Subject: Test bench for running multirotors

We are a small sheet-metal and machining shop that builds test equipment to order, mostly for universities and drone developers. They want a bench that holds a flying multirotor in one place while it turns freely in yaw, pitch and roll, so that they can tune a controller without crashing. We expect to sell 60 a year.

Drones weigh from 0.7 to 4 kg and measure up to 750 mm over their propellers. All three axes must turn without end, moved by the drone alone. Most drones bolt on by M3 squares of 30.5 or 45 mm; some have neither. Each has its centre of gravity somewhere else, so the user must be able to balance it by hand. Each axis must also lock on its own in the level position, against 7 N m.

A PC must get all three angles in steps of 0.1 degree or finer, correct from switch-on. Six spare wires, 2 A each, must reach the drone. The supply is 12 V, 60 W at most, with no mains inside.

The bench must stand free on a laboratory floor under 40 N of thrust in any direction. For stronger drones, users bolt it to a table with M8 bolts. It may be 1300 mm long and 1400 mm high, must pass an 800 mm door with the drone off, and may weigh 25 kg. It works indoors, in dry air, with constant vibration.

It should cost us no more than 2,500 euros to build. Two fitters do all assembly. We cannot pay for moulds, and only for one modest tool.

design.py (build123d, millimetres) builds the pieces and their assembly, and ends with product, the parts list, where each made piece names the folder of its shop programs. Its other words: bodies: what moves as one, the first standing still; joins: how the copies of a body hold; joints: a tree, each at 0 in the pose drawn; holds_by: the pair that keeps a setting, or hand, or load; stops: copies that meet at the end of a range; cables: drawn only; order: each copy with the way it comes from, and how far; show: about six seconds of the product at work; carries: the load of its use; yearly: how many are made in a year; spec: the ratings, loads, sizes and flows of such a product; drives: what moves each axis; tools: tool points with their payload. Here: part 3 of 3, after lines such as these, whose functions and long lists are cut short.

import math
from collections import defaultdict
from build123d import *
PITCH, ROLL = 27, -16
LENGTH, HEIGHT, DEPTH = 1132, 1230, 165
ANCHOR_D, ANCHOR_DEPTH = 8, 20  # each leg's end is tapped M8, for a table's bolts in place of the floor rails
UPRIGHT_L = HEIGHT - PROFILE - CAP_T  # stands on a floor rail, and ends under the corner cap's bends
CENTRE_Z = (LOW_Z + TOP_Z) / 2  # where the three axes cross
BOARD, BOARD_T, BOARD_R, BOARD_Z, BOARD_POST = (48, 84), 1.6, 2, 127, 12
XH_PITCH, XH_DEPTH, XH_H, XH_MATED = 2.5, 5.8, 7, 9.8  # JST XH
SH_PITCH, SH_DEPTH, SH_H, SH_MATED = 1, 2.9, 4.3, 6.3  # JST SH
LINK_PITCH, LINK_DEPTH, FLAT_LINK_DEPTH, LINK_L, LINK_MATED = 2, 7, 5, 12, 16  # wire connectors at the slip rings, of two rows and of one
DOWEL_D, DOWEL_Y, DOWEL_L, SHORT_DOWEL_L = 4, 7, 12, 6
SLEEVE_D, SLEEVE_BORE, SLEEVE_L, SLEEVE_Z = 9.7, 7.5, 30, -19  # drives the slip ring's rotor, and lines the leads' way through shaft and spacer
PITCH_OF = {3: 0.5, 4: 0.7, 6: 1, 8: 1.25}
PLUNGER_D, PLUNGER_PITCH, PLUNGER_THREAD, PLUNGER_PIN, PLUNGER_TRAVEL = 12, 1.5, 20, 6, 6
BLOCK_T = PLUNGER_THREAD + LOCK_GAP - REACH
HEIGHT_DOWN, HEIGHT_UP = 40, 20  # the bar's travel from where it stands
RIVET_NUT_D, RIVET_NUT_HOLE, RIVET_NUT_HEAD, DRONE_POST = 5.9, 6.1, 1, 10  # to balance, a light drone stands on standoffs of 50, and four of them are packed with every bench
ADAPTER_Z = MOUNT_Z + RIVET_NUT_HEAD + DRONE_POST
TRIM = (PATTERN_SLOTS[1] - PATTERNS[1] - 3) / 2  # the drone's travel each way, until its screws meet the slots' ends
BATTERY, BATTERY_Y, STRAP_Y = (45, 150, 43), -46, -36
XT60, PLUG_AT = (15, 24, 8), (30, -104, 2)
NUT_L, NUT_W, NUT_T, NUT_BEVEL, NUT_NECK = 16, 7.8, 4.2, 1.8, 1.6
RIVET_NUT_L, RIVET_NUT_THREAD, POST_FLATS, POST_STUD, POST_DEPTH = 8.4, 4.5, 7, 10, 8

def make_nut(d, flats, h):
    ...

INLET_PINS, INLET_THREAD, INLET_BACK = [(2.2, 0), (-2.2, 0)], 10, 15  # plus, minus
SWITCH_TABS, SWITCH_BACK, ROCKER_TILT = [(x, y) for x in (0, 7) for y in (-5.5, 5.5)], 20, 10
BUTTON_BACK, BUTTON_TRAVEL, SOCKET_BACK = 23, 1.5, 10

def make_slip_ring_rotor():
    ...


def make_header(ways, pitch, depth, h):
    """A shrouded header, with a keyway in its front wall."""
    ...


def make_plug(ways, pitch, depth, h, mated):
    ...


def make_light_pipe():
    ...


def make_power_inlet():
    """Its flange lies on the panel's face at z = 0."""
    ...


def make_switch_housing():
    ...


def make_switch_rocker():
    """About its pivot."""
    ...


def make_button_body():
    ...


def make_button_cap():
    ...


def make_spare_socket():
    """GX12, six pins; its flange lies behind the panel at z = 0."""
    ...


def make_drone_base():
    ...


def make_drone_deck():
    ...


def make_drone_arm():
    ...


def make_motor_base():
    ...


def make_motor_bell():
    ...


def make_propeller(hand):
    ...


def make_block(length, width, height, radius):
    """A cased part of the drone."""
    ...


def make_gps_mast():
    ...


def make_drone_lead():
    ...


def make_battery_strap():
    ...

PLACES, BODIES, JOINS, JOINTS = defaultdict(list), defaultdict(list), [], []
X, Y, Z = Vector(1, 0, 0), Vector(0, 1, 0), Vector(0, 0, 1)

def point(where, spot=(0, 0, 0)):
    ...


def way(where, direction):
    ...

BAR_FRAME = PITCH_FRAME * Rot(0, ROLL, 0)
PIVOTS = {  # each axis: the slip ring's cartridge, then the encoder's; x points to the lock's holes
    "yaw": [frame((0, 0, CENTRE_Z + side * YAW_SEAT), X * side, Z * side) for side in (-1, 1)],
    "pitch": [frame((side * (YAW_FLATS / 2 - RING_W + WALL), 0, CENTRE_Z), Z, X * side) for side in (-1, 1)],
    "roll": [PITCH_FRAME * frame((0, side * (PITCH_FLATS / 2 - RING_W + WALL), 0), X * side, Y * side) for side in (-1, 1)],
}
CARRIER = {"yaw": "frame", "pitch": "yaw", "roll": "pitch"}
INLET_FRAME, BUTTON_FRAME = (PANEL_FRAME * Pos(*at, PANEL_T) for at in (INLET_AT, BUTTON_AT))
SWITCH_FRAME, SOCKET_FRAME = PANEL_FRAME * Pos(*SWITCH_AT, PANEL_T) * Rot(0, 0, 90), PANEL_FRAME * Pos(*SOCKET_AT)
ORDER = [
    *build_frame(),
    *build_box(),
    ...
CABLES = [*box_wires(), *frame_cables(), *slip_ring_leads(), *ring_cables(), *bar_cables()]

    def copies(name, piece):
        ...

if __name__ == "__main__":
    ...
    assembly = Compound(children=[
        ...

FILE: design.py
        *copies("Slip ring rotor", make_slip_ring_rotor()),  # Slip ring rotor
        *copies("Ring socket", make_header(6, LINK_PITCH, LINK_DEPTH, LINK_L)),  # Ring socket
        *copies("Ring plug", make_plug(6, LINK_PITCH, LINK_DEPTH, LINK_L, LINK_MATED)),  # Ring plug
        *copies("Bar socket", make_header(6, LINK_PITCH, FLAT_LINK_DEPTH, LINK_L)),  # Bar socket
        *copies("Bar plug", make_plug(6, LINK_PITCH, FLAT_LINK_DEPTH, LINK_L, LINK_MATED)),  # Bar plug
        *copies("Encoder header", make_header(5, SH_PITCH, SH_DEPTH, SH_H)),  # Encoder header
        *copies("Encoder plug", make_plug(5, SH_PITCH, SH_DEPTH, SH_H, SH_MATED)),  # Encoder plug
        *copies("Header 2 way", make_header(2, XH_PITCH, XH_DEPTH, XH_H)),  # Header 2 way
        *copies("Header 5 way", make_header(5, XH_PITCH, XH_DEPTH, XH_H)),  # Header 5 way
        *copies("Header 6 way", make_header(6, XH_PITCH, XH_DEPTH, XH_H)),  # Header 6 way
        *copies("Plug 2 way", make_plug(2, XH_PITCH, XH_DEPTH, XH_H, XH_MATED)),  # Plug 2 way
        *copies("Plug 5 way", make_plug(5, XH_PITCH, XH_DEPTH, XH_H, XH_MATED)),  # Plug 5 way
        *copies("Plug 6 way", make_plug(6, XH_PITCH, XH_DEPTH, XH_H, XH_MATED)),  # Plug 6 way
        *copies("User socket", make_header(6, XH_PITCH, XH_DEPTH, XH_H)),  # User socket
        *copies("Light pipe", make_light_pipe()),  # Light pipe
        *copies("Power inlet", make_power_inlet()),  # Power inlet
        *copies("Switch housing", make_switch_housing()),  # Switch housing
        *copies("Switch rocker", make_switch_rocker()),  # Switch rocker
        *copies("Button body", make_button_body()),  # Button body
        *copies("Button cap", make_button_cap()),  # Button cap
        *copies("Button nut", make_nut(12, 14, 3)),  # Button nut
        *copies("Spare socket", make_spare_socket()),  # Spare socket
        *copies("Socket nut", make_nut(12, 14, 2)),  # Socket nut
        *copies("Drone base", make_drone_base()),  # Drone base
        *copies("Drone deck", make_drone_deck()),  # Drone deck
        *copies("White drone arm", make_drone_arm()),  # White drone arm
        *copies("Red drone arm", make_drone_arm()),  # Red drone arm
        *copies("Motor base", make_motor_base()),  # Motor base
        *copies("Motor bell", make_motor_bell()),  # Motor bell
        *copies("Right propeller", make_propeller(1)),  # Right propeller
        *copies("Left propeller", make_propeller(-1)),  # Left propeller
        *copies("Flight controller", make_block(36, 80, 16, 3)),  # Flight controller
        *copies("Drone module", make_block(36, 48, 14, 2)),  # Drone module
        *copies("GPS mast", make_gps_mast()),  # GPS mast
        *copies("Speed controller", make_block(25, 48, 8, 3)),  # Speed controller
        *copies("Drone lead", make_drone_lead()),  # Drone lead
        *copies("Drone plug", make_block(*XT60, 2)),  # Drone plug
        *copies("Battery plug", make_block(*XT60, 2)),  # Battery plug
        *copies("Battery", make_block(*BATTERY, 4)),  # Battery
        *copies("Battery strap", make_battery_strap()),  # Battery strap
    ])


def made(name, material, finish, **more):
    return {name: {"folder": name.lower().replace(" ", "_"), "material": material, "finish": finish, **more}}


def bought(name, material, finish, grams, **more):
    return {"bought": name, "material": material, "finish": finish, "grams": grams, **more}


def thread(d, start, end, male=False, pitch=None):
    return {"male": male, "d": d, "pitch": pitch or PITCH_OF[d], "from": list(start), "to": list(end)}


def connector(name, grams, colour="white"):
    return bought(name, "PA6", f"{colour} plastic", grams)


def drone_part(finish, grams, material="PA6-GF30"):
    return bought("quadcopter, 450 class, ready to fly", material, finish, grams, prop=True)


EXTRUDED, SHEET, TURNED = "aluminium 6063-T6", "aluminium 5052-H32", "aluminium 6061-T6"
BRIGHT, BLACK, RING_BLACK, DYED_BLACK = "aluminium", "#121214 paint", "#2c2d30 paint", "#121214 anodised"
RIVET, LONG_RIVET = "blind rivet 4 x 6, dome, aluminium, grip 1 to 3", "blind rivet 4 x 8, dome, aluminium, grip 3 to 5"
SLIP_RING = "capsule slip ring 22 x 26, 12 ways, 2 A, side leads"
SWITCH = "green rocker switch, snap-in 19.2 x 22 for panels of 0.8 to 3, 2-pole, 6 A"
PLUNGER = "index plunger M12x1.5, pin 6, travel 6, with rest position"
BEARING = "self-aligning ball bearing 1201, 12 x 32 x 10"
BUTTON = "panel push button 12 mm, momentary, flush, 2 A"
PACK = "lithium polymer flight pack 14.8 V 5200 mAh, with protection and XT60 plug"
ROCKER_PIVOT = SWITCH_FRAME * Pos(0, 0, 1)
spin = lambda turns: {f"propeller {k}": 360 * turns for k in (1, 2, 3, 4)}

product = {
    "name": "Three-axis multirotor test bench, medium",
    "yearly": 60,
    "pieces": {
        **made("Upright", EXTRUDED, BRIGHT, threads=[thread(ANCHOR_D, (UPRIGHT_L / 2, 0, 0), (UPRIGHT_L / 2 - ANCHOR_DEPTH, 0, 0))]),
        **made("Rail", EXTRUDED, BRIGHT), **made("Floor rail", EXTRUDED, BRIGHT), **made("Cross member", EXTRUDED, BRIGHT), **made("Brace", EXTRUDED, BRIGHT),
        **made("Corner cap", SHEET, BRIGHT), **made("Yaw plate", SHEET, RING_BLACK),
        **made("Box side", SHEET, BLACK), **made("Box slope", SHEET, BRIGHT), **made("Box floor", SHEET, BLACK), **made("End panel", SHEET, BLACK),
        **made("Acquisition board", "FR4", "green plastic"), **made("Encoder board", "FR4", "green plastic"),
        **made("Yaw diagonal", EXTRUDED, RING_BLACK), **made("Yaw hub side", EXTRUDED, RING_BLACK), **made("Yaw pivot side", EXTRUDED, RING_BLACK),
        **made("Pitch diagonal", EXTRUDED, RING_BLACK), **made("Pitch hub side", EXTRUDED, RING_BLACK), **made("Pitch pivot side", EXTRUDED, RING_BLACK),
        **made("Gusset", SHEET, BLACK), **made("Cable pad", "foam", "black foam"),
        **made("Housing", TURNED, BRIGHT), **made("Shaft", "stainless steel 303", "stainless steel"),
        **made("Spacer", TURNED, BRIGHT), **made("Hub washer", TURNED, BRIGHT),
        **made("Lock arm", TURNED, BRIGHT),
        **made("Lock block", TURNED, DYED_BLACK, threads=[thread(PLUNGER_D, (0, 0, 0), (0, 0, BLOCK_T), pitch=PLUNGER_PITCH)]),
        **made("Counterweight", "mild steel S235", BLACK),
        **made("Magnet cup", "brass C360", "brass"), **made("Encoder cap", "PA12", "black plastic"),
        **made("Arm", EXTRUDED, RING_BLACK), **made("Mount tube", EXTRUDED, RING_BLACK), **made("Mount plate", SHEET, BLACK), **made("Arm plug", "PA12", "black plastic"),
        **made("Height bracket", SHEET, DYED_BLACK), **made("Adapter plate", SHEET, DYED_BLACK),
        "Corner bracket": bought("die-cast corner bracket 35 x 35 x 28 for profile 30", "aluminium A380", "#b4b6b4 paint", 26),
        "End cap": bought("end cap 30 x 30 x 4 for profile 30, with a ribbed peg for core hole 6.8", "PA6", "#b8bcc0 plastic", 4.5),
        "Hammer nut": bought("spring-loaded hammer nut for profile 30, slot 8, M6, steel", "mild steel", "zinc steel", 3.4, threads=[thread(6, (0, 0, NUT_NECK), (0, 0, -NUT_T))]),
        # The drone shakes the bench, so all screws in metal threads but the set screws go in with medium threadlocker; it is not listed under joins
        "Frame screw": {"bought": "ISO4762 M6x10", "finish": "stainless steel"},
        "Black screw": {"bought": "ISO4762 M6x12", "finish": "blackened steel"},
        "Black washer": {"bought": "ISO7089 M6", "finish": "blackened steel"},
        "Housing screw": {"bought": "ISO4762 M3x8", "finish": "stainless steel"},
        "Long housing screw": {"bought": "ISO4762 M3x10", "finish": "stainless steel"},
        "Yaw hub screw": {"bought": "ISO7380 M4x10", "finish": "blackened steel"},
        "Pitch hub screw": {"bought": "ISO7380 M4x16", "finish": "blackened steel"},
        "Clamp screw": {"bought": "ISO4762 M4x16", "finish": "stainless steel"},
        "Board screw": {"bought": "ISO7380 M3x6", "finish": "blackened steel"},

        "Panel screw": {"bought": "ISO7380 M3x8", "finish": "blackened steel"},
        "Block screw": {"bought": "ISO7380 M4x10", "finish": "blackened steel"},
        "Adapter screw": {"bought": "ISO7380 M4x10", "finish": "blackened steel"},
        "Drone screw": {"bought": "ISO4762 M3x16", "finish": "blackened steel"},
        "Drone nut": {"bought": "ISO4032 M3", "finish": "blackened steel"},
        "Set screw": {"bought": "ISO4026 M3x3"},  # with a nylon locking patch, and fitted dry, as its tip bears on plastic
        "Clinch nut": {"bought": "CLINCH M3"},
        "Rivet nut": bought("blind rivet nut M4, flat head, sheet 0.5-3, steel", "mild steel", "zinc steel", 1.4, set=True, threads=[thread(4, (0, 0, RIVET_NUT_THREAD - RIVET_NUT_L), (0, 0, -RIVET_NUT_L))]),
        "Dowel": {"bought": f"ISO2338 {DOWEL_D}x{DOWEL_L}", "finish": "stainless steel"},
        "Short dowel": {"bought": f"ISO2338 {DOWEL_D}x{SHORT_DOWEL_L}", "finish": "stainless steel"},
        "Plunger body": bought(PLUNGER, "mild steel", "zinc steel", 16, threads=[thread(PLUNGER_D, (0, 0, -1), (0, 0, -PLUNGER_THREAD), male=True, pitch=PLUNGER_PITCH)]),
        "Plunger pin": bought(PLUNGER, "steel pin, blackened, with a pa6 knob", "black plastic", 16),
        "Drone washer": {"bought": "ISO7089 M3", "finish": "stainless steel"},
        "Washer": {"bought": "ISO7089 M4", "finish": "stainless steel"},
        "Clamp washer": {"bought": "ISO7089 M4", "finish": "stainless steel"},
        "Board standoff": bought("hexagon standoff M3 x 12, female-female, 5.5 across flats, brass", "brass", "brass", 2.1, threads=[thread(3, (0, 0, end), (0, 0, BOARD_POST / 2)) for end in (0, BOARD_POST)]),
        "Drone standoff": bought("male-female hexagon standoff M4 x 10 + 10, 7 across flats, brass", "brass", "brass", 3.8,
                                 threads=[thread(4, (0, 0, -1), (0, 0, -POST_STUD), male=True), thread(4, (0, 0, DRONE_POST), (0, 0, DRONE_POST - POST_DEPTH))]),
        "Rivet": bought(LONG_RIVET, "aluminium", BRIGHT, 0.65, set=True),
        "Mount rivet": bought(RIVET, "aluminium", BRIGHT, 0.55, set=True),
        "Foot rivet": bought(LONG_RIVET, "aluminium", BRIGHT, 0.65, set=True),
        "Clip rivet": bought(LONG_RIVET, "aluminium", BRIGHT, 0.65, set=True),
        "Bearing outer ring": bought(BEARING, "bearing steel 100Cr6", "steel", 27),
        "Bearing inner ring": bought(BEARING, "bearing steel 100Cr6", "steel", 13),
        "Bearing shim": bought("shim ring 26 x 32 x 1 for ball bearings, steel", "spring steel", "steel", 2.1),
        "Bore circlip": bought("bore circlip DIN 472 32 x 1.2, groove 33.7 x 1.3", "spring steel", "blackened steel", 2.3),  # its lugs are left off
        "Shaft circlip": bought("shaft circlip 12 x 1 without lugs, groove 11.5 x 1.1", "spring steel", "blackened steel", 0.4),
        "Magnet": {"bought": "MAGNET 6x2.5"},  # magnetised across its diameter
        "Rotor sleeve": bought(f"silicone tube {SLEEVE_BORE} x {SLEEVE_D}, {SLEEVE_L} long", "silicone", "black rubber", 1),
        "Grommet": bought("grommet 8 x 5 for sheet of 1 to 1.5", "rubber", "black rubber", 0.4),
        "Slot clip": bought("cable retaining clip for slot 8, 10 long", "PA6", "#b8bcc0 plastic", 0.15),
        "Cable clip": bought("nylon P-clip 3 mm, 10 wide, M4, black", "PA6", "black plastic", 0.5),
        "Slip ring stator": bought(SLIP_RING, "ABS", "black plastic", 14),
        "Slip ring rotor": bought(SLIP_RING, "ABS", "black plastic", 4),
        **{f"Ring {half}": connector("keyed wire connector, 2 mm pitch, 2 x 6 ways, 2 A", grams, "black") for half, grams in (("socket", 1.4), ("plug", 0.9))},
        **{f"Bar {half}": connector("keyed wire connector, 2 mm pitch, 6 ways, 2 A", grams, "black") for half, grams in (("socket", 0.8), ("plug", 0.5))},
        **{f"Encoder {half}": connector("JST SH connector, 5 ways, 1 A", 0.15) for half in ("header", "plug")},
        **{f"{half} {ways} way": connector(f"JST XH connector, {ways} ways, 3 A", 0.2 * ways) for ways in (2, 5, 6) for half in ("Header", "Plug")},
        "User socket": connector("JST XH wire socket, 6 ways, 3 A", 1.2),
        "Light pipe": bought("panel light pipe 3 x 12", "PC", "clear", 0.1),
        "Power inlet": bought("round DC power socket, 12 mm panel mount, keyed, 2 pins, 12 V, 5 A", "PA6", "black plastic", 5, threads=[thread(12, (0, 0, 0), (0, 0, -INLET_THREAD), male=True, pitch=1)]),
        "Switch housing": bought(SWITCH, "PA6", "black plastic", 5.2),
        "Switch rocker": bought(SWITCH, "PC", "#12a870 plastic", 1.8),
        "Button body": bought(BUTTON, "stainless steel 304", "stainless steel", 5, threads=[thread(12, (0, 0, 0), (0, 0, -12), male=True, pitch=0.75)]),
        "Button cap": bought(BUTTON, "stainless steel 304", "stainless steel", 0.8),
        "Button nut": bought("panel nut M12 x 0.75", "brass", "nickel", 1.1, threads=[thread(12, (0, 0, 0), (0, 0, 3), pitch=0.75)]),
        "Spare socket": bought("GX aviation connector, 12 mm panel socket, 6 pins, 125 V, 3 A", "zinc", "nickel", 6.3, threads=[thread(12, (0, 0, 0), (0, 0, 9.5), male=True, pitch=1)]),
        "Socket nut": bought("panel nut M12 x 1", "brass", "nickel", 1, threads=[thread(12, (0, 0, 0), (0, 0, 2), pitch=1)]),
        "Drone base": drone_part("black plastic", 60), "Drone deck": drone_part("black plastic", 30),
        "White drone arm": drone_part("#f2eee4 plastic", 75), "Red drone arm": drone_part("#c8402c plastic", 75),
        "Motor base": drone_part("black paint", 30, "aluminium"), "Motor bell": drone_part("black paint", 24, "aluminium"),
        "Right propeller": drone_part("#44484c plastic", 11), "Left propeller": drone_part("#44484c plastic", 11),
        "Flight controller": drone_part("black plastic", 38), "Drone module": drone_part("black plastic", 22),
        "GPS mast": drone_part("#34383c plastic", 45), "Speed controller": drone_part("black plastic", 22),
        "Drone lead": drone_part("#a8301e plastic", 6, "PVC"), "Drone plug": drone_part("#f0d020 plastic", 4),
        "Battery": bought(PACK, "PVC", "#3c4046 plastic", 480, prop=True), "Battery plug": bought(PACK, "PA6", "#f0d020 plastic", 7, prop=True),
        "Battery strap": bought("hook and loop strap 20 x 200", "fabric", "black fabric", 4, prop=True),
    },
    "bodies": dict(BODIES),
    "joins": JOINS,
    "joints": [
        # The gimbal has no drives and no stops: the drone's thrust turns it.
        *[{"name": axis, "type": "hinge", "on": CARRIER[axis], "moves": axis, "at": [0, 0, CENTRE_Z], "axis": way(PIVOTS[axis][1], Z), "holds_by": "load"} for axis in PIVOTS],
        {"name": "height", "type": "slide", "on": "roll", "moves": "bar", "at": [0, 0, CENTRE_Z], "axis": way(BAR_FRAME, Z), "range": [-HEIGHT_DOWN, HEIGHT_UP], "holds_by": ["Clamp washer-1", "Height bracket-2"]},
        {"name": "trim", "type": "slide", "on": "bar", "moves": "drone", "at": point(BAR_FRAME, (0, 0, ADAPTER_Z)), "axis": way(BAR_FRAME, Y), "range": [-TRIM, TRIM], "holds_by": ["Drone washer-1", "Adapter plate-1"]},
        *JOINTS,
        {"name": "power switch", "type": "hinge", "on": "frame", "moves": "rocker", "at": point(ROCKER_PIVOT), "axis": way(ROCKER_PIVOT, Y), "range": [-2 * ROCKER_TILT, 0], "holds_by": ["Switch rocker-1", "Switch housing-1"]},
        {"name": "zero button", "type": "slide", "on": "frame", "moves": "button", "at": point(BUTTON_FRAME), "axis": [-1, 0, 0], "range": [0, BUTTON_TRAVEL]},
    ],
    "stops": [
        {"joint": "height", "at": -HEIGHT_DOWN, "between": ["Height bracket-2", "Clamp screw-4"]},
        {"joint": "height", "at": HEIGHT_UP, "between": ["Height bracket-2", "Clamp screw-2"]},
        {"joint": "trim", "at": -TRIM, "between": ["Adapter plate-1", "Drone screw-1"]},
        {"joint": "trim", "at": TRIM, "between": ["Adapter plate-1", "Drone screw-3"]},
    ],
    "drives": [],
    # Rails: 12 V, 5 A at most, from a double-insulated desk supply, which is left out; no mains enters the bench. It runs from the inlet through the
    # two-pole switch to the acquisition board's 0.5 A fuse, and 0.1 A are drawn; 5 V, 0.09 A from the board's regulator to its controller and the encoders.
    # The board reads the three encoders at once, as serial words with parity, on one select line, one clock and a data line each: yaw by its own lead,
    # pitch and roll by six ways of the slip rings. The zero button goes to a digital input, and the controller stores the zero. Six spare ways, for
    # 24 V and 2 A at most, run from the panel's socket through all three slip rings to the socket on the crossbar. The drone has its own battery.
    "cables": CABLES,
    "order": ORDER,
    "tools": [{"on": "Mount plate-1", "at": [0, 0, CENTRE_Z], "payload_kg": 4}],
    # The bench stands free: its floor rails keep it upright under the drone's thrust across the frame
    "carries": [{"on": ["Mount plate-1"], "newtons": 40}],
    "show": [
        {"move": {"pitch": -PITCH, "roll": -ROLL, **spin(4)}, "seconds": 1},
        {"move": {"roll": 360 - ROLL, **spin(12)}, "seconds": 1.6},
        {"move": {"pitch": 360 - PITCH, **spin(20)}, "seconds": 1.8},
        {"move": {"yaw": 360, "pitch": 360, "roll": 360, **spin(30)}, "seconds": 2.2},
    ],
    "spec": {"size": [LENGTH, None, 1237], "grams": 19000, "volts": 12, "watts": 60, "mates": [["Upright-1", "M8"]]},
}
